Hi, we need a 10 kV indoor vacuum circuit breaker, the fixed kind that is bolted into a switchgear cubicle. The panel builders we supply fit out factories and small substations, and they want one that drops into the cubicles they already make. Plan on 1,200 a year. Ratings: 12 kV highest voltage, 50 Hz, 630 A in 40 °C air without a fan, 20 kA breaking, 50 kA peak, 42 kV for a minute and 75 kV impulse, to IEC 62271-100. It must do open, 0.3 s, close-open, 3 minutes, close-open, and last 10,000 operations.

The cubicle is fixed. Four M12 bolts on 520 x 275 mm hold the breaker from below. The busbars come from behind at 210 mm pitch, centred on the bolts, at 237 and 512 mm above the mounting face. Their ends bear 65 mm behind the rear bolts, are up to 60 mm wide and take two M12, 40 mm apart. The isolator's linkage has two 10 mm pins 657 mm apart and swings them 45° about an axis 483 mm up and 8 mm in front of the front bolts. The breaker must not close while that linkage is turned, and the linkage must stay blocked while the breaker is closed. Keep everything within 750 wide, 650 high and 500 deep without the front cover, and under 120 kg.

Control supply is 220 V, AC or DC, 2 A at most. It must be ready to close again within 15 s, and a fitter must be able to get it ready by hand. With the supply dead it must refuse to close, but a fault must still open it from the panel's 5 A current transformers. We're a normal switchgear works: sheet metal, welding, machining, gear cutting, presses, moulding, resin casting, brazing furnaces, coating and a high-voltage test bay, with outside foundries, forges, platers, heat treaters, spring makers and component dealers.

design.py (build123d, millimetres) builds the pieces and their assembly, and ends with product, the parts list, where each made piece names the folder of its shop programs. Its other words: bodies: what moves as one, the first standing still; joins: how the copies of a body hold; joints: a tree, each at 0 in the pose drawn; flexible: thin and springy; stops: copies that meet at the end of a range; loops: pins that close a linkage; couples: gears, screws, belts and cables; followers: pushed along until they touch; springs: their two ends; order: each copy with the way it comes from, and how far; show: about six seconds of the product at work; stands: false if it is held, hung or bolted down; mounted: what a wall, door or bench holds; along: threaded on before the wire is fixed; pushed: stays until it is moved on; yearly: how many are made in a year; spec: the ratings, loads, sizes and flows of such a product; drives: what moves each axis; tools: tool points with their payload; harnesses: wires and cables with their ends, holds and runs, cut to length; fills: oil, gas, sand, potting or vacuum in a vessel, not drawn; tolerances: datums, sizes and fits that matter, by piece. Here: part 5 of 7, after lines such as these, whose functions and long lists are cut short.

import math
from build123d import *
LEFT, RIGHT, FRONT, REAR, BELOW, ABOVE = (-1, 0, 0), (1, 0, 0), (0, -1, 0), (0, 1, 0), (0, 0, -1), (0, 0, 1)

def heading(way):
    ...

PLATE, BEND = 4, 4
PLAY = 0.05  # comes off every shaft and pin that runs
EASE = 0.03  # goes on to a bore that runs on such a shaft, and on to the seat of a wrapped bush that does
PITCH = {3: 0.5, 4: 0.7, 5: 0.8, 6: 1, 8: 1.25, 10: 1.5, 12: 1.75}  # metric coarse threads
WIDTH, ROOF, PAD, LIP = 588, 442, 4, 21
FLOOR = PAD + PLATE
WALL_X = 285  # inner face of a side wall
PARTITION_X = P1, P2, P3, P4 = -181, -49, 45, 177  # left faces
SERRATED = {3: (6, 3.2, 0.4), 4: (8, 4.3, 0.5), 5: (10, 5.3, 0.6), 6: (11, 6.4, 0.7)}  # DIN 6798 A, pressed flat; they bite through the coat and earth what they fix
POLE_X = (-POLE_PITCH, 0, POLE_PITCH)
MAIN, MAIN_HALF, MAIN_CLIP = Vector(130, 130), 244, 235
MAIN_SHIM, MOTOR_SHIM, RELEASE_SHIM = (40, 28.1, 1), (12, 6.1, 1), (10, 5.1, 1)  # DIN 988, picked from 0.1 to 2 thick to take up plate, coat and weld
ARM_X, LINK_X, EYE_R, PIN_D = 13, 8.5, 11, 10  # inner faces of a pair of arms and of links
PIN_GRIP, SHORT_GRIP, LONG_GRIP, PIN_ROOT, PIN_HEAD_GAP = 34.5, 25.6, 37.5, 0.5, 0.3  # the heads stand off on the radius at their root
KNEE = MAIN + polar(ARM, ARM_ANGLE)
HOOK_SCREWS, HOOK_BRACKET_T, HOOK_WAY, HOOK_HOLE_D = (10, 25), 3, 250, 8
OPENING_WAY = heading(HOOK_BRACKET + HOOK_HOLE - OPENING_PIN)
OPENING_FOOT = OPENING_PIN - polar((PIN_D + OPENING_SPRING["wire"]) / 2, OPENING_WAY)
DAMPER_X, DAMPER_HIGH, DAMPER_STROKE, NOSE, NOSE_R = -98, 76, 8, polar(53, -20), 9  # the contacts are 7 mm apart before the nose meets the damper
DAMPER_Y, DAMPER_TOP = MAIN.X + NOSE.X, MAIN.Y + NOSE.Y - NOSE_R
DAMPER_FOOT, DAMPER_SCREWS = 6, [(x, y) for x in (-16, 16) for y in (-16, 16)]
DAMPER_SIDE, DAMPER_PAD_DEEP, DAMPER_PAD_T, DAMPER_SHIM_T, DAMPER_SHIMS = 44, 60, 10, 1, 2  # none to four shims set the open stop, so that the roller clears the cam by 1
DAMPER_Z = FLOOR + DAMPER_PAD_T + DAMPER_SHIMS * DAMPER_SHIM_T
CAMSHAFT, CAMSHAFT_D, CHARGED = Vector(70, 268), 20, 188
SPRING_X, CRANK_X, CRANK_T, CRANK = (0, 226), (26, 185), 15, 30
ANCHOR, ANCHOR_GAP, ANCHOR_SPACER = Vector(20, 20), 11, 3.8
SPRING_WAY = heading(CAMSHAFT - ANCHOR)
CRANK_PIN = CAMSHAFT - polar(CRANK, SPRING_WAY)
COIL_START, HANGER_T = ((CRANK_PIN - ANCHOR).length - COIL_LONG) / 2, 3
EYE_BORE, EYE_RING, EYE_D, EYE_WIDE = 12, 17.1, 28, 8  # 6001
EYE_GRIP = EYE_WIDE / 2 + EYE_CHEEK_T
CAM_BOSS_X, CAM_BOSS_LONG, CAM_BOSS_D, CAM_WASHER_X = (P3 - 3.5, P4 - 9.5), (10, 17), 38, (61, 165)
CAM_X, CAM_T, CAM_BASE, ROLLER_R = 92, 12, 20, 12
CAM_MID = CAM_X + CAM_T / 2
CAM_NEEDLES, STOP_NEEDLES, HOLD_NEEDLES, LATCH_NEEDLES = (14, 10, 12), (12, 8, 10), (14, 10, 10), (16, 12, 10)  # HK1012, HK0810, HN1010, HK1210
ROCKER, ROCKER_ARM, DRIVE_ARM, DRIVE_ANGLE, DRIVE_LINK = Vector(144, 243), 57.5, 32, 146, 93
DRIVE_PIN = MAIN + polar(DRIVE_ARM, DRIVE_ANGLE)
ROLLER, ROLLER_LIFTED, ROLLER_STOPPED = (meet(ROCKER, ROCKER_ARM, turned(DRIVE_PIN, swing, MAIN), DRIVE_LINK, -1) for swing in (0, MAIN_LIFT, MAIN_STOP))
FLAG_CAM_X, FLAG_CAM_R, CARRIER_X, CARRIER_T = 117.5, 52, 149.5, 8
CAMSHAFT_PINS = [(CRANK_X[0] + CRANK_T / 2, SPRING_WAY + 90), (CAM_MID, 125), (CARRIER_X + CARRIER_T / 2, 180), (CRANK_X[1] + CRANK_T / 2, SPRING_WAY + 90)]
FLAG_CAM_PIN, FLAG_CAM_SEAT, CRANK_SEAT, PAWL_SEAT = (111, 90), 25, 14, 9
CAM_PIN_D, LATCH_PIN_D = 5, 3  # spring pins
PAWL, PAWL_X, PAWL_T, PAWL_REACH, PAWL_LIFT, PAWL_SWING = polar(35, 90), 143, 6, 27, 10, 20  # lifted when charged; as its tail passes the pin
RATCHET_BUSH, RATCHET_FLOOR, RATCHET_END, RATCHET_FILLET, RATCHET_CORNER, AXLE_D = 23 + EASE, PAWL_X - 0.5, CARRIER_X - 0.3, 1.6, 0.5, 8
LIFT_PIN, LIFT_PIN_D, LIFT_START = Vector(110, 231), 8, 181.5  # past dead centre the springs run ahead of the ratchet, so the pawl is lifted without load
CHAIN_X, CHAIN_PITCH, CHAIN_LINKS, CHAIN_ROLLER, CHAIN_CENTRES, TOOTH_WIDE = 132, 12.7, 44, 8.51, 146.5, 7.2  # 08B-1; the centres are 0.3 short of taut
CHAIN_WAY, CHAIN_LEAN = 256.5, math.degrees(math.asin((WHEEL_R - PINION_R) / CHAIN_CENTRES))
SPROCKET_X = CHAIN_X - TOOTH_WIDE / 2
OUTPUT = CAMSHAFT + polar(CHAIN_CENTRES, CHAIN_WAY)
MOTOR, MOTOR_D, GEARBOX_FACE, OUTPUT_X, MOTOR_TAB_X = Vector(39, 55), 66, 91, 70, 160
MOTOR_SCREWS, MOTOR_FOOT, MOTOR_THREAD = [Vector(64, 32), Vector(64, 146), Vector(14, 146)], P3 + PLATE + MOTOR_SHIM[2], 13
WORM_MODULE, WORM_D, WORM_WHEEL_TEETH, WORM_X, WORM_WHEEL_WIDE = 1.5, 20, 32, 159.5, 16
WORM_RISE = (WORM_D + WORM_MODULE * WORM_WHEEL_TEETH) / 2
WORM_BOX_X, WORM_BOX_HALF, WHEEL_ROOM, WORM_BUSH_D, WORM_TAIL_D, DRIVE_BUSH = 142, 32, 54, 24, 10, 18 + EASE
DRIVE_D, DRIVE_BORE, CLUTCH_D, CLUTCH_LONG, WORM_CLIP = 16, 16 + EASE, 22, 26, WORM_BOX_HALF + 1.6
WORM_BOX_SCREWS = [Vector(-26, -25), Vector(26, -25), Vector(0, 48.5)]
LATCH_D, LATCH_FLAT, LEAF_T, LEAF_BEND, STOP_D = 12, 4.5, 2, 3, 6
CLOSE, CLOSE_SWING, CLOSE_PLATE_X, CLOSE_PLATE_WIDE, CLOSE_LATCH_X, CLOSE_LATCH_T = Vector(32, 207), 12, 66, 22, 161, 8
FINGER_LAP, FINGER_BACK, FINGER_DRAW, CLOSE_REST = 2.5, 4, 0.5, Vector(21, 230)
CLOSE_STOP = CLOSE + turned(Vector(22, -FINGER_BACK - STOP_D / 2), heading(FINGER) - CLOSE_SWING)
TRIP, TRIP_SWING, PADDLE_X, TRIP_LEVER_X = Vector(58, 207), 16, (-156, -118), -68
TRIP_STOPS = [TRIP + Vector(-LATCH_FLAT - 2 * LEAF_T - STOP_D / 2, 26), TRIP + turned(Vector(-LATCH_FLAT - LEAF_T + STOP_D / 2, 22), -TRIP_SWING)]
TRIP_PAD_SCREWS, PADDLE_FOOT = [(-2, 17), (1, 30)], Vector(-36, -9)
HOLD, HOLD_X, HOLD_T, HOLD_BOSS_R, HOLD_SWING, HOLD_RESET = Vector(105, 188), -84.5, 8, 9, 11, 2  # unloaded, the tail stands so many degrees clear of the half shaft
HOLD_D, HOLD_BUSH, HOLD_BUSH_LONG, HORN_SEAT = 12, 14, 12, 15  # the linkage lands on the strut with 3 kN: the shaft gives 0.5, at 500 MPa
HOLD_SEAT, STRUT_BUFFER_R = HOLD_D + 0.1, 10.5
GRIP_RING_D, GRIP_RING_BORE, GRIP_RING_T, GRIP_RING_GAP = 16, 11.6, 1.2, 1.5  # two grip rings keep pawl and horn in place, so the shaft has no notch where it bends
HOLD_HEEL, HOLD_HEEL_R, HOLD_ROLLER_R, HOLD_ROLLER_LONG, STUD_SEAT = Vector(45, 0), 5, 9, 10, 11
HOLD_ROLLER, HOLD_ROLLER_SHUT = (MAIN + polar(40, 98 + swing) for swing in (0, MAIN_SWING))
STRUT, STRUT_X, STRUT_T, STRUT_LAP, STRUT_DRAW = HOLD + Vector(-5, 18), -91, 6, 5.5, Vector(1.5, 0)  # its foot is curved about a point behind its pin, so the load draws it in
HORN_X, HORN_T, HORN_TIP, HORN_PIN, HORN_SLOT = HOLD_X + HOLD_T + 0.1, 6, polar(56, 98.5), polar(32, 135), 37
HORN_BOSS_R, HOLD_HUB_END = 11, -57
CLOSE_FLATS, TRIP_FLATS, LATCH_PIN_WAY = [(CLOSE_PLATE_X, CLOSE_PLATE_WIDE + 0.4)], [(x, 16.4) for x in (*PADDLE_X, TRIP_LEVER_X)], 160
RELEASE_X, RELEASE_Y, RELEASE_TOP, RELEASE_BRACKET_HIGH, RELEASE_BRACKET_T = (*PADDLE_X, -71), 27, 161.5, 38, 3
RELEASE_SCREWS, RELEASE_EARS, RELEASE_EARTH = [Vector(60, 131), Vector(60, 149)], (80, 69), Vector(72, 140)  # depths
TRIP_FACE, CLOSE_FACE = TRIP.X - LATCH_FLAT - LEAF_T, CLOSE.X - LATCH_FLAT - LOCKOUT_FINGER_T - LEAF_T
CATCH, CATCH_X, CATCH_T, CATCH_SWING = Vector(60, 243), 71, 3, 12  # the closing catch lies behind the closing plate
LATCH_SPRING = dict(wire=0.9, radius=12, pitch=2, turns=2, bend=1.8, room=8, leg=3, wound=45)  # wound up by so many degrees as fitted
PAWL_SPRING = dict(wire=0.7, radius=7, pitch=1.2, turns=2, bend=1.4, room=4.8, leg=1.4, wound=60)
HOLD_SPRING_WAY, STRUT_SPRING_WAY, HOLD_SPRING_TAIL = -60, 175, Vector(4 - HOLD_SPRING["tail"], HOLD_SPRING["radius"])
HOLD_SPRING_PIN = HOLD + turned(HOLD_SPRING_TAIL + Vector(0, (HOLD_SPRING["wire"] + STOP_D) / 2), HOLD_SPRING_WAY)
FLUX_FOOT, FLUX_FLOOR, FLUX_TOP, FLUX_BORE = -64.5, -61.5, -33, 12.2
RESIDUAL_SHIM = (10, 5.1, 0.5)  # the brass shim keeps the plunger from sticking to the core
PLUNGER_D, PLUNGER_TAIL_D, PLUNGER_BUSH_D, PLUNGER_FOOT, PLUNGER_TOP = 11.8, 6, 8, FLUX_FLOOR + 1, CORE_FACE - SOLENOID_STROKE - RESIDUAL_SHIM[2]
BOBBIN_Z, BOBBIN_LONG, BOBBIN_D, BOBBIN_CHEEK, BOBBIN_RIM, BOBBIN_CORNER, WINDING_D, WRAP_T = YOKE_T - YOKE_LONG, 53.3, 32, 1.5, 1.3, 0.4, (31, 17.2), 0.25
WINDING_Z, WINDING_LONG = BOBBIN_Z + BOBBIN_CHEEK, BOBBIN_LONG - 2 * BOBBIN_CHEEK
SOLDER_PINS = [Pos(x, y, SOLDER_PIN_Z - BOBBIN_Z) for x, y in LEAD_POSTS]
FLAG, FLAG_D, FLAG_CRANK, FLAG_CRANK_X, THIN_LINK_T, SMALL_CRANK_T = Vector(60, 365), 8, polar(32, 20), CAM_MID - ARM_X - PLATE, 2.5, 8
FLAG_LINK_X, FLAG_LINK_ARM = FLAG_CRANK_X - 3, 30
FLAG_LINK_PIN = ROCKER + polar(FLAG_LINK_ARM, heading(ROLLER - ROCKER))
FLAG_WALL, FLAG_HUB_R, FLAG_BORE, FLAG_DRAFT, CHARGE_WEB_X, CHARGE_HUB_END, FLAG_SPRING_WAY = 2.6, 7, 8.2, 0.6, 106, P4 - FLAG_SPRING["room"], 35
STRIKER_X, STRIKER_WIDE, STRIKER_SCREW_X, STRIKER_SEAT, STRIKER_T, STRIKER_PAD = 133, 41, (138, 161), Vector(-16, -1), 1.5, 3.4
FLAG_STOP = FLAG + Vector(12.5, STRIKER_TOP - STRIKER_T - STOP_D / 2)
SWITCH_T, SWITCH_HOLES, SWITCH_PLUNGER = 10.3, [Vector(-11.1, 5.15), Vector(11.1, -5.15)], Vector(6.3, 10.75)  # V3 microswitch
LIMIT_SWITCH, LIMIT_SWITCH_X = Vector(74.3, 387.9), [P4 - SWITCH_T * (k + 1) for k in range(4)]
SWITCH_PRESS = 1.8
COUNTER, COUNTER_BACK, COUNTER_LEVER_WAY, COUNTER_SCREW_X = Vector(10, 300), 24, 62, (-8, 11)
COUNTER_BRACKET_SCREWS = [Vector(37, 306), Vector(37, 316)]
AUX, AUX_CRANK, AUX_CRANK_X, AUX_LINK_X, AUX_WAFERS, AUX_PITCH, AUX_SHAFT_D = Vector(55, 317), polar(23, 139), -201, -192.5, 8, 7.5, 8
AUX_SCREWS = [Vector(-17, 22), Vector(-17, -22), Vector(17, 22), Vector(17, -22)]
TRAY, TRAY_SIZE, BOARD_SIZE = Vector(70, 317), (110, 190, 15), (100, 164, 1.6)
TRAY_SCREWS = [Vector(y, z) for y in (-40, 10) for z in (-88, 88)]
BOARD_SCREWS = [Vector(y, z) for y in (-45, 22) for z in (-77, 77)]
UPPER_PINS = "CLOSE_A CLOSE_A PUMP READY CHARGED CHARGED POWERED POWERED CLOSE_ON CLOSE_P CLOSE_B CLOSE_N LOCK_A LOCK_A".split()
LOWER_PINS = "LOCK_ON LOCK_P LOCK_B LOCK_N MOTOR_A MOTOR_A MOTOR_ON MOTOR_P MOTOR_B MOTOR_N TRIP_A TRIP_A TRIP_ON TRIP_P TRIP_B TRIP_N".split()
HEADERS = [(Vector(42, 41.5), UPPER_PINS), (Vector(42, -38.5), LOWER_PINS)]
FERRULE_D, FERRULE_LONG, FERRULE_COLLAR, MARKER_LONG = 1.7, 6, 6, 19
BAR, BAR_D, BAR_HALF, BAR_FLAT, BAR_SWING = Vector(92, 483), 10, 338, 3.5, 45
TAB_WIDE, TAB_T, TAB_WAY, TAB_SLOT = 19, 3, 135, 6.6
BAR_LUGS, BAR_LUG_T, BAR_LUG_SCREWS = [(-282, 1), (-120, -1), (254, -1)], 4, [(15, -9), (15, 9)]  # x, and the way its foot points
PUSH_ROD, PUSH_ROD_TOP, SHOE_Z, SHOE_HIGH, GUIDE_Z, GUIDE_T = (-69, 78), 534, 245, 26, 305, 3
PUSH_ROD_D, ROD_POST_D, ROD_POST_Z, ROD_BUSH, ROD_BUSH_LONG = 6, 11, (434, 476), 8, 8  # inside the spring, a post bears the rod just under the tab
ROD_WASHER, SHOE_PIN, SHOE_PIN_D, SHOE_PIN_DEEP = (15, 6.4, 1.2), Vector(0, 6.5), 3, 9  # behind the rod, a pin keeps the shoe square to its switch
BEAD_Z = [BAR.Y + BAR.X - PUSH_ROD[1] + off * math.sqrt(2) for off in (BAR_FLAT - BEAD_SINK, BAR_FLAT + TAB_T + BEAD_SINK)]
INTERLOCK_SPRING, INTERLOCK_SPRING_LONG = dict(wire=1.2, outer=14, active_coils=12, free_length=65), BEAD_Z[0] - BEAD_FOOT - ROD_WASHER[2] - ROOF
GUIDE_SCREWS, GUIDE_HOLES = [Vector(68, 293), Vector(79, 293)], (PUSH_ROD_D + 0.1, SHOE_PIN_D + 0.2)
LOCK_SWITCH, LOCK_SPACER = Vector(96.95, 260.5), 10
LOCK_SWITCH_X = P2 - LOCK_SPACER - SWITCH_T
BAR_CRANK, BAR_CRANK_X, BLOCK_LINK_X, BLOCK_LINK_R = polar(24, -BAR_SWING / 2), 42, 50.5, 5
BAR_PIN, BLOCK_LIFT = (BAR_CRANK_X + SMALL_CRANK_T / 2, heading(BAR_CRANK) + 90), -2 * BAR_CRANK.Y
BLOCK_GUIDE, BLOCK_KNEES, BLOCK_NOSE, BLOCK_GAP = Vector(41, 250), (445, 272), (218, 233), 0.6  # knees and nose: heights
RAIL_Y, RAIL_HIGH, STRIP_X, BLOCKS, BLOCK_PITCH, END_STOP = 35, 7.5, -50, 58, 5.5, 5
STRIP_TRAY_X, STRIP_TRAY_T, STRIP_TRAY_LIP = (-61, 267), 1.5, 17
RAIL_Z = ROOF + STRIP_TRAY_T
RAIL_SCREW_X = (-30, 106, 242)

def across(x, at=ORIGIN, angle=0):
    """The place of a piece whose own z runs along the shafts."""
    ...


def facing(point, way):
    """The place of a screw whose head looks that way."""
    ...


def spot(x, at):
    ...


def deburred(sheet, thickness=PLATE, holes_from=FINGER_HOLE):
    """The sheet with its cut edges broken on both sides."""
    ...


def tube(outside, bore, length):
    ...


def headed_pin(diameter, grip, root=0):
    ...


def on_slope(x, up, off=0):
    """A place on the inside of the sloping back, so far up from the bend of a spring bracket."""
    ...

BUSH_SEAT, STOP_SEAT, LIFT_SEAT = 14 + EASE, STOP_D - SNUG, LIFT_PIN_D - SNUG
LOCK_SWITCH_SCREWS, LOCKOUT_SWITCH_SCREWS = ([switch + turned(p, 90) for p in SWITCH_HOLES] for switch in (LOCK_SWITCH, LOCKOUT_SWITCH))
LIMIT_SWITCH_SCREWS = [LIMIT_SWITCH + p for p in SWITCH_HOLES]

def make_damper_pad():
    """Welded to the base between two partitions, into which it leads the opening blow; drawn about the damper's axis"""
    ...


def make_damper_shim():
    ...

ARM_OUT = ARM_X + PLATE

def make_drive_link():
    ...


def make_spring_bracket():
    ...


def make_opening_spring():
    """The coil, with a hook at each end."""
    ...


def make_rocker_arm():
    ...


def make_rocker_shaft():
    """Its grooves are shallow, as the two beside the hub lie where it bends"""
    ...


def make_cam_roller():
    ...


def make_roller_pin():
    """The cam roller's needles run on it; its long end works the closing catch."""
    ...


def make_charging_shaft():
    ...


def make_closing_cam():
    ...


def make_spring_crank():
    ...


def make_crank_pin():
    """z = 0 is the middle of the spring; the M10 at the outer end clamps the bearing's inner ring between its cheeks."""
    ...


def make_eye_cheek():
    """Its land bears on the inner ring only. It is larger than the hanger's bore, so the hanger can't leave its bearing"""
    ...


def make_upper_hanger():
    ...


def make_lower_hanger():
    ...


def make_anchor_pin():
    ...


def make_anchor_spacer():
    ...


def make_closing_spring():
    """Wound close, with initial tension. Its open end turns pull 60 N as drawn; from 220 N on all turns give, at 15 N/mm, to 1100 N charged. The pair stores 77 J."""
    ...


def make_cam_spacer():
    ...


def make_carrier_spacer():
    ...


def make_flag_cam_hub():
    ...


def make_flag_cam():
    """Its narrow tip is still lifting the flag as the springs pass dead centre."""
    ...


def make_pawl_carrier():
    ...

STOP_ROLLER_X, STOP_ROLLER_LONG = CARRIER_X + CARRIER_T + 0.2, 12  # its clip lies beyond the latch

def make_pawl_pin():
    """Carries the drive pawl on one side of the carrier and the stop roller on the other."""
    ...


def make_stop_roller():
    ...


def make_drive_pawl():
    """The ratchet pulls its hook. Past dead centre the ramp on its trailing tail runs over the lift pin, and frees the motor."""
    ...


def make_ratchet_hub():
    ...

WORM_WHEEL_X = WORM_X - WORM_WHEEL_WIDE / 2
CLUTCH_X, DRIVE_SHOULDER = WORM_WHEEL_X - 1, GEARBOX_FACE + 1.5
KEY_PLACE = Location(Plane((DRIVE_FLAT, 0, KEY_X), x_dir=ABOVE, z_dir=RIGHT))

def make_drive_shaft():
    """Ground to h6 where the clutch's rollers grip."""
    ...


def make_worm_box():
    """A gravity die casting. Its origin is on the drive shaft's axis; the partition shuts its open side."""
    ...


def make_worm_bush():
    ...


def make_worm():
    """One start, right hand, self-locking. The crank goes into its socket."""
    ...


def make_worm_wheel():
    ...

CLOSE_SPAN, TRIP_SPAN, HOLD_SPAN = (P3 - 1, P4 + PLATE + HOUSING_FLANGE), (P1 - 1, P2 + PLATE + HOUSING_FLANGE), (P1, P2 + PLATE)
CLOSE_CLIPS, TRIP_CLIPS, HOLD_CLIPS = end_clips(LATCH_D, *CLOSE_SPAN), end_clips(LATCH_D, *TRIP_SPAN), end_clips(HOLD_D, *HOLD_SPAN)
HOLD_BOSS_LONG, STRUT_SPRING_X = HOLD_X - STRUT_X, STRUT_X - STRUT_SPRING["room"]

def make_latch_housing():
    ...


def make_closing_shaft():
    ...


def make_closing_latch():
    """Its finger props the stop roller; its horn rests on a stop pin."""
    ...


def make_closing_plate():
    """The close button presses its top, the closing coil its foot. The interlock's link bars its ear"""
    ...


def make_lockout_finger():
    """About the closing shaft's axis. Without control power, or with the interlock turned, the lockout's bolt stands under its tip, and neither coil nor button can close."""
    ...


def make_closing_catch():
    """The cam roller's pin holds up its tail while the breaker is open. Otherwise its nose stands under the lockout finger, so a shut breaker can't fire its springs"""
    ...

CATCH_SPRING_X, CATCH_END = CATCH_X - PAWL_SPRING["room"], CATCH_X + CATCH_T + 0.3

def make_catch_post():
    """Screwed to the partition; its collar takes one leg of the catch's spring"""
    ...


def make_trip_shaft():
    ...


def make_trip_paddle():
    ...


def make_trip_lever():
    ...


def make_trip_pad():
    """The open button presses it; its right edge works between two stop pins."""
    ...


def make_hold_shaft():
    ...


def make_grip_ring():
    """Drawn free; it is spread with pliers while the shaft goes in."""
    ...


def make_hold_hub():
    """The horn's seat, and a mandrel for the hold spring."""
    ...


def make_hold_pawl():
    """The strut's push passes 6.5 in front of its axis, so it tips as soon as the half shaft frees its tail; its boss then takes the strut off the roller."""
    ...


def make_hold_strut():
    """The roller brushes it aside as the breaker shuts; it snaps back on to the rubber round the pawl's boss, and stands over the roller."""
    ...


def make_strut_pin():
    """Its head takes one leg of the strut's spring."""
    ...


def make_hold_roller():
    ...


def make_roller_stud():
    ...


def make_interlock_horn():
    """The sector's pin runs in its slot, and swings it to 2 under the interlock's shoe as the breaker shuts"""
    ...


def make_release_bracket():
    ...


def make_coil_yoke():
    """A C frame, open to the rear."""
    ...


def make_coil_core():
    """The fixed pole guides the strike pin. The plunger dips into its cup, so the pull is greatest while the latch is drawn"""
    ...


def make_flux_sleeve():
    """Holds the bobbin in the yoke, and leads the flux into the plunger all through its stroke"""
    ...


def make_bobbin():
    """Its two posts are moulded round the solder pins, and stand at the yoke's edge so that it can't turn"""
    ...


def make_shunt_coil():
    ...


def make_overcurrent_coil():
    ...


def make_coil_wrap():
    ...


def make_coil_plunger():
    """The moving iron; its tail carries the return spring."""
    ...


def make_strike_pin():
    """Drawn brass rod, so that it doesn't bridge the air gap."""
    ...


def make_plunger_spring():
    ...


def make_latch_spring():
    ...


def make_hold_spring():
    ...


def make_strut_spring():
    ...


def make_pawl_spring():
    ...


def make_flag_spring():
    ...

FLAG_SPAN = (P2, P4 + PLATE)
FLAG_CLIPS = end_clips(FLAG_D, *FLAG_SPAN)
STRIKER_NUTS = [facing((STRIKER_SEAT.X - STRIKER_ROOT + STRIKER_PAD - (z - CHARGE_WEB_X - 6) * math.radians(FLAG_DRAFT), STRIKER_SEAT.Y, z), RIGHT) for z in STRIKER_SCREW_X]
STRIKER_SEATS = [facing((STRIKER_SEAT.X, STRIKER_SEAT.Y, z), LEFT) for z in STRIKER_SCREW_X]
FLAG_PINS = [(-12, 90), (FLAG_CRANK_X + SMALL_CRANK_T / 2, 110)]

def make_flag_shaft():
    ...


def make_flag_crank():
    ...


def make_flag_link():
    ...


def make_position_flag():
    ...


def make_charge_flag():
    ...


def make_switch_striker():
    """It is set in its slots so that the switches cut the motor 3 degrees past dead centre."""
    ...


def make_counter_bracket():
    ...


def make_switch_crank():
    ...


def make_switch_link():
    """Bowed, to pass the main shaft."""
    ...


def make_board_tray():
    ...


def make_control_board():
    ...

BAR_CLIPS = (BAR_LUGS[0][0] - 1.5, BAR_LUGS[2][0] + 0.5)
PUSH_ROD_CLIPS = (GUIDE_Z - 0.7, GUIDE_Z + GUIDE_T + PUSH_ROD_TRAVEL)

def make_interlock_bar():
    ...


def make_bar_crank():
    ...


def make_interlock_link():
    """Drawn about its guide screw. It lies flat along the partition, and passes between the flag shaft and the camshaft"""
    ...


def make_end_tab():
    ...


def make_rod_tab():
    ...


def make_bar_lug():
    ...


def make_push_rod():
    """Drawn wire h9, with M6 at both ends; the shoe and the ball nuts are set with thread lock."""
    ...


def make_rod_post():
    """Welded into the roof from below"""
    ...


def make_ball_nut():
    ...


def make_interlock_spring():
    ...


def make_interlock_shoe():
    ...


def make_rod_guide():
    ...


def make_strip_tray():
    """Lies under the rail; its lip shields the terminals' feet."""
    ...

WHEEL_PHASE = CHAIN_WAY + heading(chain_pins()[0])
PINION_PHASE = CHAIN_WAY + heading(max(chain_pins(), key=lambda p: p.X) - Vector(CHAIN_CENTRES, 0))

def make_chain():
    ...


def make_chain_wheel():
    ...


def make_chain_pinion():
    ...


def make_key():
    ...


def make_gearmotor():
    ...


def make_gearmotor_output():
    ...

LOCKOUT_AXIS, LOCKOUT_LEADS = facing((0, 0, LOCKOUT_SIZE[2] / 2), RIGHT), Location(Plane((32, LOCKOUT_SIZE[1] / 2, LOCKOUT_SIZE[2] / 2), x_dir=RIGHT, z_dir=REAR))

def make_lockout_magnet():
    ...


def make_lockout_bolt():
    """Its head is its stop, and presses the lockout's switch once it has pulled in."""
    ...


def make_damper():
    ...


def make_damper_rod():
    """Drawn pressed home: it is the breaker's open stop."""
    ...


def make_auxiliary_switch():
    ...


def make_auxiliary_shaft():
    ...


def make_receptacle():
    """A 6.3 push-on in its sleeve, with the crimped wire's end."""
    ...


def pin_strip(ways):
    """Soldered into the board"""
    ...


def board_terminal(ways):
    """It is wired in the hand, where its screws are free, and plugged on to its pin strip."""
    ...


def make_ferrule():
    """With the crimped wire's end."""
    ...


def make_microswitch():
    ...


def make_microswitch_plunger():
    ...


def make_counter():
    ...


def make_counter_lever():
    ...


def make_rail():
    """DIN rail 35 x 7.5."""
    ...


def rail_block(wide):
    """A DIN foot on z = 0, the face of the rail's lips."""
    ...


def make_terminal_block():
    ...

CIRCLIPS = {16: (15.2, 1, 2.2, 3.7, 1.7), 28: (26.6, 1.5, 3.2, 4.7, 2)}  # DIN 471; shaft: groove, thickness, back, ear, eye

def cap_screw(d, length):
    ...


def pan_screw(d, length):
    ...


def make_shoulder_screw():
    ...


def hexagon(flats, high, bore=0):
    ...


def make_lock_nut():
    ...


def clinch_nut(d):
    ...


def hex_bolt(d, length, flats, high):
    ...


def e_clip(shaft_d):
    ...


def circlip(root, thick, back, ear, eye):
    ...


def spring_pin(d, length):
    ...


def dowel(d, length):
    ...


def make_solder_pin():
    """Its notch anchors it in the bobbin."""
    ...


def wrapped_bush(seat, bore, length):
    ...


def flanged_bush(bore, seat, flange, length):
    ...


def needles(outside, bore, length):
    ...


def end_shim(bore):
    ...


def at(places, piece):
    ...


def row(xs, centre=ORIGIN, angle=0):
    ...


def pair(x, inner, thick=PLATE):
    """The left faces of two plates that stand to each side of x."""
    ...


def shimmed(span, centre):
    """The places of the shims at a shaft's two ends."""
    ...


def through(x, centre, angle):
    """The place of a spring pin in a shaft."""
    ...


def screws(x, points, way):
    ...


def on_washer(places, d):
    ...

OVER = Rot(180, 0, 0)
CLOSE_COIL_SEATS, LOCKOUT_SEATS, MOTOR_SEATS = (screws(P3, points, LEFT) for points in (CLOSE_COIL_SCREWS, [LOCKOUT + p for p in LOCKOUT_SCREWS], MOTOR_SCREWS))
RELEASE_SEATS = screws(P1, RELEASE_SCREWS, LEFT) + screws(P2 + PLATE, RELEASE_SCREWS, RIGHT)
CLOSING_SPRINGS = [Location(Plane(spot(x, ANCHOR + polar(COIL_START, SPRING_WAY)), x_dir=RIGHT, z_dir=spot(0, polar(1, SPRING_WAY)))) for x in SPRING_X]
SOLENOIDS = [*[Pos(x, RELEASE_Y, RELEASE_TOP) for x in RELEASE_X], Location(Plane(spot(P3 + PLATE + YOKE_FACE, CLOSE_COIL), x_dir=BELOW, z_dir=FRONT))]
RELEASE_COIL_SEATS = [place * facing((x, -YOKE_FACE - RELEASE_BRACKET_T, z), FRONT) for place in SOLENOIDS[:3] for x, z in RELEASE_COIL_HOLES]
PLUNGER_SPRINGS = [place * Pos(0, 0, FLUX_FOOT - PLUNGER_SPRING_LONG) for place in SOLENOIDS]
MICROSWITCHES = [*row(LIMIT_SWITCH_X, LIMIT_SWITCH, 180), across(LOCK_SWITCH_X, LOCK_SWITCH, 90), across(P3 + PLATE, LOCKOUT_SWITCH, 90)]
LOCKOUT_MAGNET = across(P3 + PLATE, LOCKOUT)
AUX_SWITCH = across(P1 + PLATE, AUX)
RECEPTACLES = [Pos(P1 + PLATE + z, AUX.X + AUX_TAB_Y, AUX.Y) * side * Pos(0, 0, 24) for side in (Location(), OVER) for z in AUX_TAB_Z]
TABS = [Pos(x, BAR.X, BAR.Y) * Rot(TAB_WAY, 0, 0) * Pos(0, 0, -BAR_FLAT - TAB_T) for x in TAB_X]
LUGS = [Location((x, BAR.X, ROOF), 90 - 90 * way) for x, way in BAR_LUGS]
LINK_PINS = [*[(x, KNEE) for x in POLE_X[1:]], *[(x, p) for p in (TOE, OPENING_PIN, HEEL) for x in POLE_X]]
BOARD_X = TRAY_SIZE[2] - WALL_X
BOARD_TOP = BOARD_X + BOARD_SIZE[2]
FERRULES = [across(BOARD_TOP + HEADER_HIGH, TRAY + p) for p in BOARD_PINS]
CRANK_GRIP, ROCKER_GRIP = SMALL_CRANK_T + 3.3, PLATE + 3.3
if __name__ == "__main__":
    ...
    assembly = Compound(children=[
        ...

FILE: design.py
        *at([*[across(x - ARM_OUT - 1.2, p) for x, p in [*LINK_PINS, (CAM_MID, ROLLER)]], across(AUX_LINK_X + THIN_LINK_T + 0.2, KNEE), across(CAM_MID - SHORT_GRIP / 2 - 1, DRIVE_PIN)], e_clip(PIN_D)),  # Link clip
        *at([Pos(x, 0) for x in POLE_X], make_spring_bracket()),  # Spring bracket
        *at([on_slope(x, up, HOOK_BRACKET_T) for x in POLE_X for up in HOOK_SCREWS], cap_screw(6, 12)),  # Bracket screw
        *at([on_slope(x, up, -PLATE) * OVER for x in POLE_X for up in HOOK_SCREWS], clinch_nut(6)),  # Bracket nut
        *at([across(x, OPENING_FOOT, OPENING_WAY + 90) * Rot(90, 0, 0) for x in POLE_X], make_opening_spring()),  # Opening spring
        Pos(DAMPER_X, DAMPER_Y, FLOOR) * make_damper_pad(),  # Damper pad-1
        *at([Pos(DAMPER_X, DAMPER_Y, FLOOR + DAMPER_PAD_T + k * DAMPER_SHIM_T) for k in range(DAMPER_SHIMS)], make_damper_shim()),  # Damper shim
        Pos(DAMPER_X, DAMPER_Y, DAMPER_Z) * make_damper(),  # Oil damper-1
        Pos(DAMPER_X, DAMPER_Y, DAMPER_Z) * make_damper_rod(),  # Damper rod-1
        *at([facing((DAMPER_X + x, DAMPER_Y + y, PAD), BELOW) for x, y in DAMPER_SCREWS], pan_screw(5, 25)),  # Damper screw

        *at(row(pair(CAM_MID, LINK_X), DRIVE_PIN, heading(ROLLER - DRIVE_PIN)), make_drive_link()),  # Drive link
        *at(row(pair(CAM_MID, ARM_X), ROCKER, heading(ROLLER - ROCKER)), make_rocker_arm()),  # Rocker arm
        across(0, ROCKER) * make_rocker_shaft(),  # Rocker shaft-1
        across(CAM_MID - LINK_X, ROLLER) * make_cam_roller(),  # Cam roller-1
        across(CAM_MID - CAM_NEEDLES[2] / 2, ROLLER) * needles(*CAM_NEEDLES),  # Cam roller bearing-1
        facing(spot(CAM_MID + ARM_OUT + PIN_HEAD_GAP, ROLLER), LEFT) * make_roller_pin(),  # Roller pin-1
        across(0, CAMSHAFT) * make_charging_shaft(),  # Charging shaft-1
        across(CAM_X, CAMSHAFT) * make_closing_cam(),  # Closing cam-1
        *at(row(CRANK_X, CAMSHAFT, SPRING_WAY + 180), make_spring_crank()),  # Spring crank
        *at([through(x, CAMSHAFT, way) for x, way in CAMSHAFT_PINS], spring_pin(5, 36)),  # Camshaft pin
        *at(row(CAM_WASHER_X, CAMSHAFT), tube(32, CAMSHAFT_D + 0.1, 2)),  # Thrust washer
        across(CAM_WASHER_X[0] + 2, CAMSHAFT) * make_cam_spacer(),  # Cam spacer-1
        across(CARRIER_X + CARRIER_T, CAMSHAFT) * make_carrier_spacer(),  # Carrier spacer-1
        across(0, CAMSHAFT) * make_flag_cam_hub(),  # Flag cam hub-1
        through(FLAG_CAM_PIN[0], CAMSHAFT, FLAG_CAM_PIN[1]) * spring_pin(5, 28),  # Flag cam pin-1
        across(FLAG_CAM_X, CAMSHAFT) * make_flag_cam(),  # Flag cam-1
        across(CARRIER_X, CAMSHAFT) * make_pawl_carrier(),  # Pawl carrier-1
        across(0, CAMSHAFT + PAWL) * make_pawl_pin(),  # Pawl pin-1
        across(PAWL_X, CAMSHAFT + PAWL) * make_drive_pawl(),  # Drive pawl-1
        *at([across(PAWL_X - PAWL_SPRING["room"], CAMSHAFT + PAWL), across(CATCH_SPRING_X, CATCH)], make_pawl_spring()),  # Pawl spring
        across(STOP_ROLLER_X, CAMSHAFT + PAWL) * make_stop_roller(),  # Stop roller-1
        across(STOP_ROLLER_X + 1, CAMSHAFT + PAWL) * needles(*STOP_NEEDLES),  # Stop roller bearing-1
        *at([across(STOP_ROLLER_X + STOP_ROLLER_LONG + 0.2, CAMSHAFT + PAWL), *row(FLAG_CLIPS, FLAG)], e_clip(AXLE_D)),  # Axle clip
        across(PAWL_X, LIFT_PIN) * dowel(LIFT_PIN_D, 40),  # Lift pin-1
        across(0, CAMSHAFT) * make_ratchet_hub(),  # Ratchet hub-1
        across(SPROCKET_X + 0.4, CAMSHAFT) * wrapped_bush(RATCHET_BUSH, CAMSHAFT_D + EASE, 20),  # Ratchet bush-1
        across(SPROCKET_X, CAMSHAFT, WHEEL_PHASE) * make_chain_wheel(),  # Chain wheel-1
        across(CHAIN_X, CAMSHAFT, CHAIN_WAY) * make_chain(),  # Chain-1
        *at([facing(spot(x, CRANK_PIN), way) for x, way in zip(SPRING_X, (RIGHT, LEFT))], make_crank_pin()),  # Crank pin
        *at(row([x - EYE_WIDE / 2 for x in SPRING_X], CRANK_PIN), tube(EYE_RING, EYE_BORE, EYE_WIDE)),  # Eye bearing inner ring
        *at(row([x - EYE_WIDE / 2 for x in SPRING_X], CRANK_PIN), tube(EYE_D, EYE_RING + 0.1, EYE_WIDE)),  # Eye bearing outer ring
        *at([facing(spot(x + EYE_WIDE / 2 * way[0], CRANK_PIN), way) for ways in ((RIGHT, LEFT), (LEFT, RIGHT)) for x, way in zip(SPRING_X, ways)], make_eye_cheek()),  # Eye cheek
        *at([facing(spot(x + EYE_GRIP * way[0], CRANK_PIN), way) for x, way in zip(SPRING_X, (LEFT, RIGHT))], tube(20, 10.5, 2)),  # Crank washer
        *at([facing(spot(x + (EYE_GRIP + 2) * way[0], CRANK_PIN), way) for x, way in zip(SPRING_X, (LEFT, RIGHT))], make_lock_nut()),  # Crank nut
        *at(row([x - HANGER_T / 2 for x in SPRING_X], CRANK_PIN, SPRING_WAY + 180), make_upper_hanger()),  # Upper hanger
        *at(row([x - HANGER_T / 2 for x in SPRING_X], ANCHOR, SPRING_WAY), make_lower_hanger()),  # Lower hanger
        *at(row([u for x in SPRING_X for u in pair(x, ANCHOR_GAP / 2 - ANCHOR_SPACER, ANCHOR_SPACER)], ANCHOR), make_anchor_spacer()),  # Anchor spacer
        *at(CLOSING_SPRINGS, make_closing_spring()),  # Closing spring
        *at(row([x - ANCHOR_GAP / 2 - PLATE - 0.2 for x in SPRING_X], ANCHOR), make_anchor_pin()),  # Anchor pin
        *at(row([x + ANCHOR_GAP / 2 + PLATE + 0.2 for x in SPRING_X], ANCHOR), e_clip(12)),  # Anchor clip

        across(0) * make_gearmotor(),  # Gearmotor-1
        across(OUTPUT_X, OUTPUT, PINION_PHASE) * make_gearmotor_output(),  # Gearmotor output-1
        *at(MOTOR_SEATS, tube(*SERRATED[6])),  # Gearmotor washer
        *at(on_washer(MOTOR_SEATS, 6), hex_bolt(6, 16, 10, 4)),  # Gearmotor bolt
        *at(screws(P3 + PLATE, MOTOR_SCREWS, RIGHT), tube(*MOTOR_SHIM)),  # Gearmotor shim
        across(0, OUTPUT, PINION_PHASE) * make_drive_shaft(),  # Drive shaft-1
        across(SPROCKET_X, OUTPUT, PINION_PHASE) * make_chain_pinion(),  # Chain pinion-1
        across(0, OUTPUT, PINION_PHASE) * KEY_PLACE * make_key(),  # Key-1
        across(0, OUTPUT) * make_worm_box(),  # Worm box-1
        across(WORM_BOX_X + 0.1, OUTPUT) * wrapped_bush(DRIVE_BUSH, DRIVE_BORE, 8),  # Drive bush-1
        across(WORM_WHEEL_X, OUTPUT) * make_worm_wheel(),  # Worm wheel-1
        across(CLUTCH_X, OUTPUT) * needles(CLUTCH_D, DRIVE_D, CLUTCH_LONG),  # Roller clutch-1
        Pos(WORM_X, OUTPUT.X, OUTPUT.Y + WORM_RISE) * Rot(90, 0, -90) * make_worm(),  # Worm-1
        facing((WORM_X, OUTPUT.X, OUTPUT.Y + WORM_RISE), FRONT) * make_worm_bush(),  # Worm bush-1
        Pos(WORM_X, OUTPUT.X - WORM_CLIP, OUTPUT.Y + WORM_RISE) * Rot(90, 0, 180) * circlip(*CIRCLIPS[16]),  # Worm circlip-1
        *at(screws(P4 + PLATE, [OUTPUT + p for p in WORM_BOX_SCREWS], RIGHT), cap_screw(5, 12)),  # Worm box screw

        *at([across(P1, TRIP), across(P3, CLOSE)], flanged_bush(LATCH_D + EASE, BUSH_SEAT, 20, 7)),  # Latch bush
        *at([across(P2, TRIP), across(P4, CLOSE)], make_latch_housing()),  # Latch housing
        *at([across(P2, TRIP), across(P4, CLOSE)], needles(*LATCH_NEEDLES)),  # Latch bearing
        across(0, CLOSE) * make_closing_shaft(),  # Closing shaft-1
        across(CLOSE_LATCH_X, CLOSE) * make_closing_latch(),  # Closing latch-1
        through(CLOSE_LATCH_X + CLOSE_LATCH_T / 2, CLOSE, LATCH_PIN_WAY) * spring_pin(LATCH_PIN_D, 24),  # Latch pin-1
        Pos(CLOSE_PLATE_X, CLOSE_FACE + LEAF_T, CLOSE.Y) * Rot(90, 0, 0) * make_closing_plate(),  # Closing plate-1
        across(0, TRIP) * make_trip_shaft(),  # Trip shaft-1
        *at([Pos(x, TRIP.X, TRIP.Y) for x in PADDLE_X], make_trip_paddle()),  # Trip paddle
        Pos(TRIP_LEVER_X, TRIP.X, TRIP.Y) * make_trip_lever(),  # Trip lever-1
        Pos(TRIP_LEVER_X, TRIP_FACE, TRIP.Y) * Rot(90, 0, 0) * make_trip_pad(),  # Trip pad-1
        *at([facing((TRIP_LEVER_X + x, TRIP_FACE - LEAF_T, TRIP.Y + z), FRONT) for x, z in TRIP_PAD_SCREWS], pan_screw(4, 8)),  # Pad screw
        *at([facing((TRIP_LEVER_X + x, TRIP_FACE + LEAF_T, TRIP.Y + z), REAR) for x, z in TRIP_PAD_SCREWS], hexagon(7, 3.2, 4)),  # Pad nut
        *at([*[facing((x, TRIP_FACE, TRIP.Y), FRONT) for x in (*PADDLE_X, TRIP_LEVER_X)], facing((CLOSE_PLATE_X, CLOSE_FACE, CLOSE.Y), FRONT)], pan_screw(4, 10)),  # Paddle screw
        *at([*[across(P2 - 9, p) for p in TRIP_STOPS], across(P4 - 12, CLOSE_STOP), across(P4 - 12, FLAG_STOP), across(P2 - 12, HOLD_SPRING_PIN), across(P4 - 12, CLOSE_REST)], dowel(STOP_D, 16)),  # Stop pin
        across(0, HOLD) * make_hold_shaft(),  # Hold shaft-1
        *at(row((STRUT_X - GRIP_RING_T - 0.1, HOLD_HUB_END + 0.1), HOLD), make_grip_ring()),  # Grip ring
        across(0, HOLD) * make_hold_hub(),  # Hold hub-1
        across(STRUT_X, HOLD) * make_hold_pawl(),  # Hold pawl-1
        across(STRUT_X + 1, HOLD) * wrapped_bush(HOLD_BUSH, HOLD_D, HOLD_BUSH_LONG),  # Hold bush-1
        across(HOLD_X - STRUT_T, HOLD) * tube(2 * STRUT_BUFFER_R, 2 * HOLD_BOSS_R, STRUT_T),  # Strut buffer-1
        *at(row(HOLD_CLIPS, HOLD), e_clip(HOLD_D)),  # Hold clip
        *at(shimmed(HOLD_SPAN, HOLD), end_shim(HOLD_D)),  # Hold shim
        across(STRUT_X, STRUT) * make_hold_strut(),  # Hold strut-1
        across(0, STRUT, STRUT_SPRING_WAY) * make_strut_pin(),  # Strut pin-1
        across(STRUT_SPRING_X, STRUT, STRUT_SPRING_WAY) * make_strut_spring(),  # Strut spring-1
        across(-CAM_X, HOLD_ROLLER) * make_roller_stud(),  # Roller stud-1
        across(0.1 - CAM_X, HOLD_ROLLER) * make_hold_roller(),  # Hold roller-1
        across(0.1 - CAM_X, HOLD_ROLLER) * needles(*HOLD_NEEDLES),  # Hold roller bearing-1
        across(HOLD_ROLLER_LONG + 0.2 - CAM_X, HOLD_ROLLER) * e_clip(PIN_D),  # Roller clip-1
        across(HORN_X, HOLD) * make_interlock_horn(),  # Interlock horn-1
        across(-CAM_X - CAM_T, MAIN + HORN_PIN) * dowel(STOP_D, 35),  # Horn pin-1
        *at([*row(TRIP_CLIPS, TRIP), *row(CLOSE_CLIPS, CLOSE)], e_clip(LATCH_D)),  # Latch clip
        *at(shimmed(TRIP_SPAN, TRIP) + shimmed(CLOSE_SPAN, CLOSE), end_shim(LATCH_D)),  # Latch shim
        *at([across(x - LATCH_SPRING["room"], p) for x, p in ((P2, TRIP), (P4, CLOSE))], make_latch_spring()),  # Latch spring
        across(HORN_X + HORN_T, HOLD, HOLD_SPRING_WAY) * make_hold_spring(),  # Hold spring-1
        Location() * make_release_bracket(),  # Release bracket-1
        *at(RELEASE_SEATS, tube(*SERRATED[5])),  # Release bracket washer
        *at(on_washer(RELEASE_SEATS, 5), cap_screw(5, 12)),  # Release bracket screw
        *at(screws(P2, RELEASE_SCREWS, LEFT), tube(*RELEASE_SHIM)),  # Release bracket shim
        *at(screws(P1 + PLATE + RELEASE_BRACKET_T, RELEASE_SCREWS, RIGHT) + screws(P2 - RELEASE_SHIM[2] - RELEASE_BRACKET_T, RELEASE_SCREWS, LEFT), clinch_nut(5)),  # Clinch nut
        *at(SOLENOIDS, make_coil_yoke()),  # Coil yoke
        *at(SOLENOIDS, make_coil_core()),  # Coil core
        *at(SOLENOIDS, make_flux_sleeve()),  # Flux sleeve
        *at([place * Pos(0, 0, FLUX_FLOOR) * OVER for place in SOLENOIDS], flanged_bush(PLUNGER_TAIL_D, PLUNGER_BUSH_D, 12, 4)),  # Plunger bush
        *at([place * Pos(0, 0, BOBBIN_Z) for place in SOLENOIDS], make_bobbin()),  # Bobbin
        *at([place * Pos(0, 0, WINDING_Z) for place in SOLENOIDS[:2]], make_overcurrent_coil()),  # Overcurrent coil
        *at([place * Pos(0, 0, WINDING_Z) for place in SOLENOIDS[2:]], make_shunt_coil()),  # Shunt coil
        *at([place * Pos(0, 0, WINDING_Z) for place in SOLENOIDS], make_coil_wrap()),  # Coil wrap
        *at([place * Pos(0, 0, BOBBIN_Z) * pin for place in SOLENOIDS for pin in SOLDER_PINS], make_solder_pin()),  # Solder pin
        *at(SOLENOIDS, make_coil_plunger()),  # Coil plunger
        *at([place * Pos(0, 0, PLUNGER_TOP) for place in SOLENOIDS], tube(*RESIDUAL_SHIM)),  # Residual shim
        *at(SOLENOIDS, make_strike_pin()),  # Strike pin
        *at(PLUNGER_SPRINGS, make_plunger_spring()),  # Plunger spring
        *at([place * Pos(0, 0, -0.7) for place in PLUNGER_SPRINGS], e_clip(PLUNGER_TAIL_D)),  # Plunger clip
        *at(RELEASE_COIL_SEATS, pan_screw(3, 6)),  # Coil screw
        *at(on_washer(CLOSE_COIL_SEATS, 3), pan_screw(3, 8)),  # Closing coil screw
        Pos(CLOSE_PLATE_X, CLOSE.X, CLOSE.Y) * make_lockout_finger(),  # Lockout finger-1
        LOCKOUT_MAGNET * make_lockout_magnet(),  # Lockout magnet-1
        LOCKOUT_MAGNET * LOCKOUT_AXIS * make_lockout_bolt(),  # Lockout bolt-1
        *at(LOCKOUT_SEATS + CLOSE_COIL_SEATS, tube(*SERRATED[3])),  # Lockout washer
        *at(on_washer(LOCKOUT_SEATS, 3), pan_screw(3, 8)),  # Lockout screw
        across(0, CATCH) * make_catch_post(),  # Catch post-1
        across(CATCH_X, CATCH) * make_closing_catch(),  # Closing catch-1
        across(CATCH_END, CATCH) * tube(10, 5.3, 1),  # Catch washer-1
        across(CATCH_END + 1, CATCH) * cap_screw(5, 30),  # Catch screw-1

        across(0, FLAG) * make_flag_shaft(),  # Flag shaft-1
        *at(shimmed(FLAG_SPAN, FLAG), end_shim(FLAG_D)),  # Flag shim
        across(0, FLAG) * make_position_flag(),  # Position flag-1
        across(FLAG_CRANK_X, FLAG) * make_flag_crank(),  # Flag crank-1
        *at([through(x, FLAG, way) for x, way in FLAG_PINS], spring_pin(3, 16)),  # Flag pin
        across(FLAG_LINK_X, FLAG_LINK_PIN) * make_flag_link(),  # Flag link-1
        *at([across(FLAG_CRANK_X + SMALL_CRANK_T, FLAG + FLAG_CRANK) * OVER, across(AUX_CRANK_X, AUX + AUX_CRANK), across(BAR_CRANK_X, BAR + BAR_CRANK)], headed_pin(5, CRANK_GRIP)),  # Crank clevis pin
        across(FLAG_CRANK_X + PLATE, FLAG_LINK_PIN) * OVER * headed_pin(5, ROCKER_GRIP),  # Rocker clevis pin-1
        *at([across(FLAG_LINK_X - 1, FLAG + FLAG_CRANK), across(AUX_CRANK_X + CRANK_GRIP, AUX + AUX_CRANK), across(FLAG_LINK_X - 1, FLAG_LINK_PIN), across(BAR_CRANK_X + CRANK_GRIP, BAR + BAR_CRANK)], e_clip(5)),  # Clevis clip
        across(0, FLAG) * make_charge_flag(),  # Charge flag-1
        across(CHARGE_HUB_END, FLAG, FLAG_SPRING_WAY) * make_flag_spring(),  # Flag spring-1
        across(0, FLAG) * make_switch_striker(),  # Switch striker-1
        *at([across(0, FLAG) * place * Pos(0, 0, STRIKER_T) for place in STRIKER_SEATS], pan_screw(3, 10)),  # Striker screw
        *at([across(0, FLAG) * place for place in STRIKER_NUTS], hexagon(5.5, 3.9, 3)),  # Striker nut
        *at(MICROSWITCHES, make_microswitch()),  # Microswitch
        *at([*MICROSWITCHES[:4], MICROSWITCHES[4] * Pos(0, -SWITCH_PRESS), MICROSWITCHES[5]], make_microswitch_plunger()),  # Microswitch plunger
        *at(screws(LIMIT_SWITCH_X[-1], LIMIT_SWITCH_SCREWS, LEFT), cap_screw(3, 45)),  # Limit switch screw
        *at([across(P2 - LOCK_SPACER, p) for p in LOCK_SWITCH_SCREWS], tube(6, 3.2, LOCK_SPACER)),  # Switch spacer
        *at(screws(LOCK_SWITCH_X, LOCK_SWITCH_SCREWS, LEFT), cap_screw(3, 25)),  # Interlock switch screw
        *at(screws(P3 + PLATE + SWITCH_T, LOCKOUT_SWITCH_SCREWS, RIGHT), cap_screw(3, 16)),  # Lockout switch screw
        Location() * make_counter_bracket(),  # Counter bracket-1
        across(0, COUNTER) * make_counter(),  # Counter-1
        across(0, COUNTER, COUNTER_LEVER_WAY) * make_counter_lever(),  # Counter lever-1
        *at([facing((x, COUNTER_BACK + LEAF_T, COUNTER.Y + 7), REAR) for x in COUNTER_SCREW_X], pan_screw(3, 8)),  # Counter screw
        *at(screws(P2 + PLATE + LEAF_T, COUNTER_BRACKET_SCREWS, RIGHT), pan_screw(4, 6)),  # Fitting screw
        *at(screws(P2 - GUIDE_T, GUIDE_SCREWS, LEFT), pan_screw(4, 8)),  # Guide screw
        *at([Pos(x, RAIL_Y, RAIL_Z + 1) for x in RAIL_SCREW_X], pan_screw(4, 8)),  # Rail screw
        AUX_SWITCH * make_auxiliary_switch(),  # Auxiliary switch-1
        AUX_SWITCH * make_auxiliary_shaft(),  # Auxiliary shaft-1
        *at(screws(P1, [AUX + p for p in AUX_SCREWS], LEFT), pan_screw(4, 10)),  # Auxiliary screw
        *at(RECEPTACLES, make_receptacle()),  # Receptacle
        *at([place * Pos(0, 0, z) for places, z in ((RECEPTACLES, 22), (FERRULES, FERRULE_COLLAR)) for place in places], tube(4.6, 2.56, MARKER_LONG)),  # Wire marker
        across(AUX_CRANK_X, AUX) * make_switch_crank(),  # Switch crank-1
        through(AUX_CRANK_X + SMALL_CRANK_T / 2, AUX, heading(AUX_CRANK) - 90) * spring_pin(3, 24),  # Latch pin-2
        across(AUX_LINK_X, KNEE) * make_switch_link(),  # Switch link-1

        across(-WALL_X, TRAY) * make_board_tray(),  # Board tray-1
        across(BOARD_X, TRAY) * make_control_board(),  # Control board-1
        across(BOARD_TOP, TRAY + HEADERS[0][0]) * pin_strip(len(UPPER_PINS)),  # Upper pin strip-1
        across(BOARD_TOP, TRAY + HEADERS[1][0]) * pin_strip(len(LOWER_PINS)),  # Lower pin strip-1
        across(BOARD_TOP, TRAY + HEADERS[0][0]) * board_terminal(len(UPPER_PINS)),  # Upper board terminal-1
        across(BOARD_TOP, TRAY + HEADERS[1][0]) * board_terminal(len(LOWER_PINS)),  # Lower board terminal-1
        *at(FERRULES, make_ferrule()),  # Ferrule
        *at(screws(-WALL_X - PLATE, [TRAY + p for p in TRAY_SCREWS], LEFT) + screws(BOARD_TOP, [TRAY + p for p in BOARD_SCREWS], RIGHT), pan_screw(2.9, 13)),  # Tray screw

        across(0, BAR, TAB_WAY + 90) * make_interlock_bar(),  # Interlock bar-1
        *at(TABS[:2], make_end_tab()),  # End tab
        TABS[2] * make_rod_tab(),  # Rod tab-1
        *at([place * OVER for place in TABS[:2]], pan_screw(4, 16)),  # Tab screw
        TABS[2] * OVER * pan_screw(4, 12),  # Rod tab screw-1
        *at(row(BAR_CLIPS, BAR), e_clip(BAR_D)),  # Bar clip
        across(BAR_CRANK_X, BAR) * make_bar_crank(),  # Bar crank-1
        through(BAR_PIN[0], BAR, BAR_PIN[1]) * spring_pin(LATCH_PIN_D, 16),  # Bar pin-1
        across(BLOCK_LINK_X, BLOCK_GUIDE) * make_interlock_link(),  # Interlock link-1
        across(P3 + PLATE, BLOCK_GUIDE) * make_shoulder_screw(),  # Link guide screw-1
        *at(LUGS, make_bar_lug()),  # Bar lug
        *at([place * facing((x, y, -PLATE), BELOW) for place in LUGS for x, y in BAR_LUG_SCREWS], pan_screw(4, 12)),  # Lug screw
        Pos(*PUSH_ROD) * make_push_rod(),  # Push rod-1
        *at([Pos(*PUSH_ROD, z) for z in PUSH_ROD_CLIPS], e_clip(5)),  # Push rod clip
        *at([Pos(*PUSH_ROD, BEAD_Z[0]), Pos(*PUSH_ROD, BEAD_Z[1]) * OVER], make_ball_nut()),  # Ball nut
        Pos(*PUSH_ROD, ROOF) * make_interlock_spring(),  # Interlock spring-1
        Pos(*PUSH_ROD, SHOE_Z) * make_interlock_shoe(),  # Interlock shoe-1
        Pos(*PUSH_ROD, SHOE_Z + SHOE_HIGH - SHOE_PIN_DEEP) * Pos(SHOE_PIN) * dowel(SHOE_PIN_D, 60),  # Shoe pin-1
        Pos(*PUSH_ROD, ROOF + INTERLOCK_SPRING_LONG) * tube(*ROD_WASHER),  # Rod washer-1
        Pos(*PUSH_ROD, ROD_POST_Z[0]) * make_rod_post(),  # Rod post-1
        Pos(*PUSH_ROD, ROD_POST_Z[1] - ROD_BUSH_LONG) * wrapped_bush(ROD_BUSH, PUSH_ROD_D + PLAY, ROD_BUSH_LONG),  # Rod bush-1
        Location() * make_rod_guide(),  # Rod guide-1
        Pos(0, RAIL_Y, ROOF) * deburred(make_strip_tray(), STRIP_TRAY_T),  # Strip tray-1
        Pos(0, RAIL_Y, RAIL_Z) * make_rail(),  # Rail-1
        *at([Pos(STRIP_X + k * BLOCK_PITCH, RAIL_Y, RAIL_Z + RAIL_HIGH) for k in range(BLOCKS)], make_terminal_block()),  # Terminal block
        *at([Pos(x, RAIL_Y, RAIL_Z + RAIL_HIGH) for x in (STRIP_X - END_STOP, STRIP_X + BLOCKS * BLOCK_PITCH)], rail_block(END_STOP)),  # End stop
    ])


# ======================================================================== Product
def made(material, finish, *names, **more):
    return {name: {"folder": name.lower().replace(" ", "_"), "material": material, "finish": finish, **more} for name in names}


def bought(what, *names, **more):
    return {name: {"bought": what, **more} for name in names}


def thread(d, start, end, male=False):
    return {"male": male, "d": d, "pitch": PITCH[d], "from": list(start), "to": list(end)}


def no(name, *numbers):
    """These copies of a piece."""
    return [f"{name}-{k}" for k in numbers]


def lot(name, count, which=1):
    """The first, second, ... lot of so many copies of a piece."""
    return no(name, *range((which - 1) * count + 1, which * count + 1))


def one(*names, k=1):
    return [f"{name}-{k}" for name in names]


def hinge(name, on, x, centre, swing=None, way=RIGHT, moves=None, **more):
    return {"name": name, "type": "hinge", "on": on, "moves": moves or name, "at": spot(x, centre), "axis": way, **({"range": swing} if swing else {}), **more}


def slide(name, on, point, way, travel, **more):
    return {"name": name, "type": "slide", "on": on, "moves": name, "at": list(point), "axis": list(way), "range": travel, **more}


def put(copies, *moves, **more):
    """A step of the order; the moves (way, distance) lead from the copies' place outward."""
    step = {"put": [copies] if isinstance(copies, str) else copies, **more}
    if len(moves) == 1:
        return {**step, "from": list(moves[0][0]), "travel": moves[0][1]}
    return {**step, "path": [list(Vector(way) * far) for way, far in moves]} if moves else step


PHASES = list(zip((1, 2, 3), "ABC", POLE_X))
SIDES = list(zip((1, 2), ("left", "right"), SPRING_X))
PLUNGERS = list(zip((1, 2, 3, 4), ("release A", "release C", "trip coil", "closing coil"), SOLENOIDS))
WINDINGS = lot("Overcurrent coil", 2) + lot("Shunt coil", 2)
WALLS = one("Left wall", "Partition A", "Partition B", "Partition C", "Partition D", "Right wall")
CAM_BOSSES, ROLLERS = one("Short camshaft boss", "Camshaft boss"), ["Cam roller", "Stop roller", "Hold roller"]
BOARD_TERMINALS = ["Upper board terminal", "Lower board terminal"]
PIN_STRIPS = ["Upper pin strip", "Lower pin strip"]
WIRE_ENDS = lot("Receptacle", len(RECEPTACLES)) + lot("Ferrule", len(FERRULES))
GREY, ZINC, YELLOW_ZINC, BLACK, EPOXY = "#c3ccd6 paint", "zinc steel", "#c2a052 yellow zinc", "blackened steel", "#6b1a1a plastic"
GEARMOTOR = "DC gear motor 220 V 70 W, suppressed, spur gearbox 1:240, 12 rpm, 25 N m, hollow output with freewheel"
LOCKOUT_SOLENOID = "pull solenoid 220 V DC 4 W continuous duty, with return spring, stroke 6"
DAMPER, AUXILIARY = "oil dashpot 30 x 76, flange foot, stroke 8, 40 J", "rotary auxiliary switch, 8 contacts (4 NO, 4 NC), 10 A 250 V, 90 degrees"
MICROSWITCH, STROKE_COUNTER = "snap-action microswitch V3, plunger, operating force 2 N, wide gap with blow-out magnet, 1 A 250 V DC inductive, tabs 4.8", "mechanical stroke counter, 5 digits"
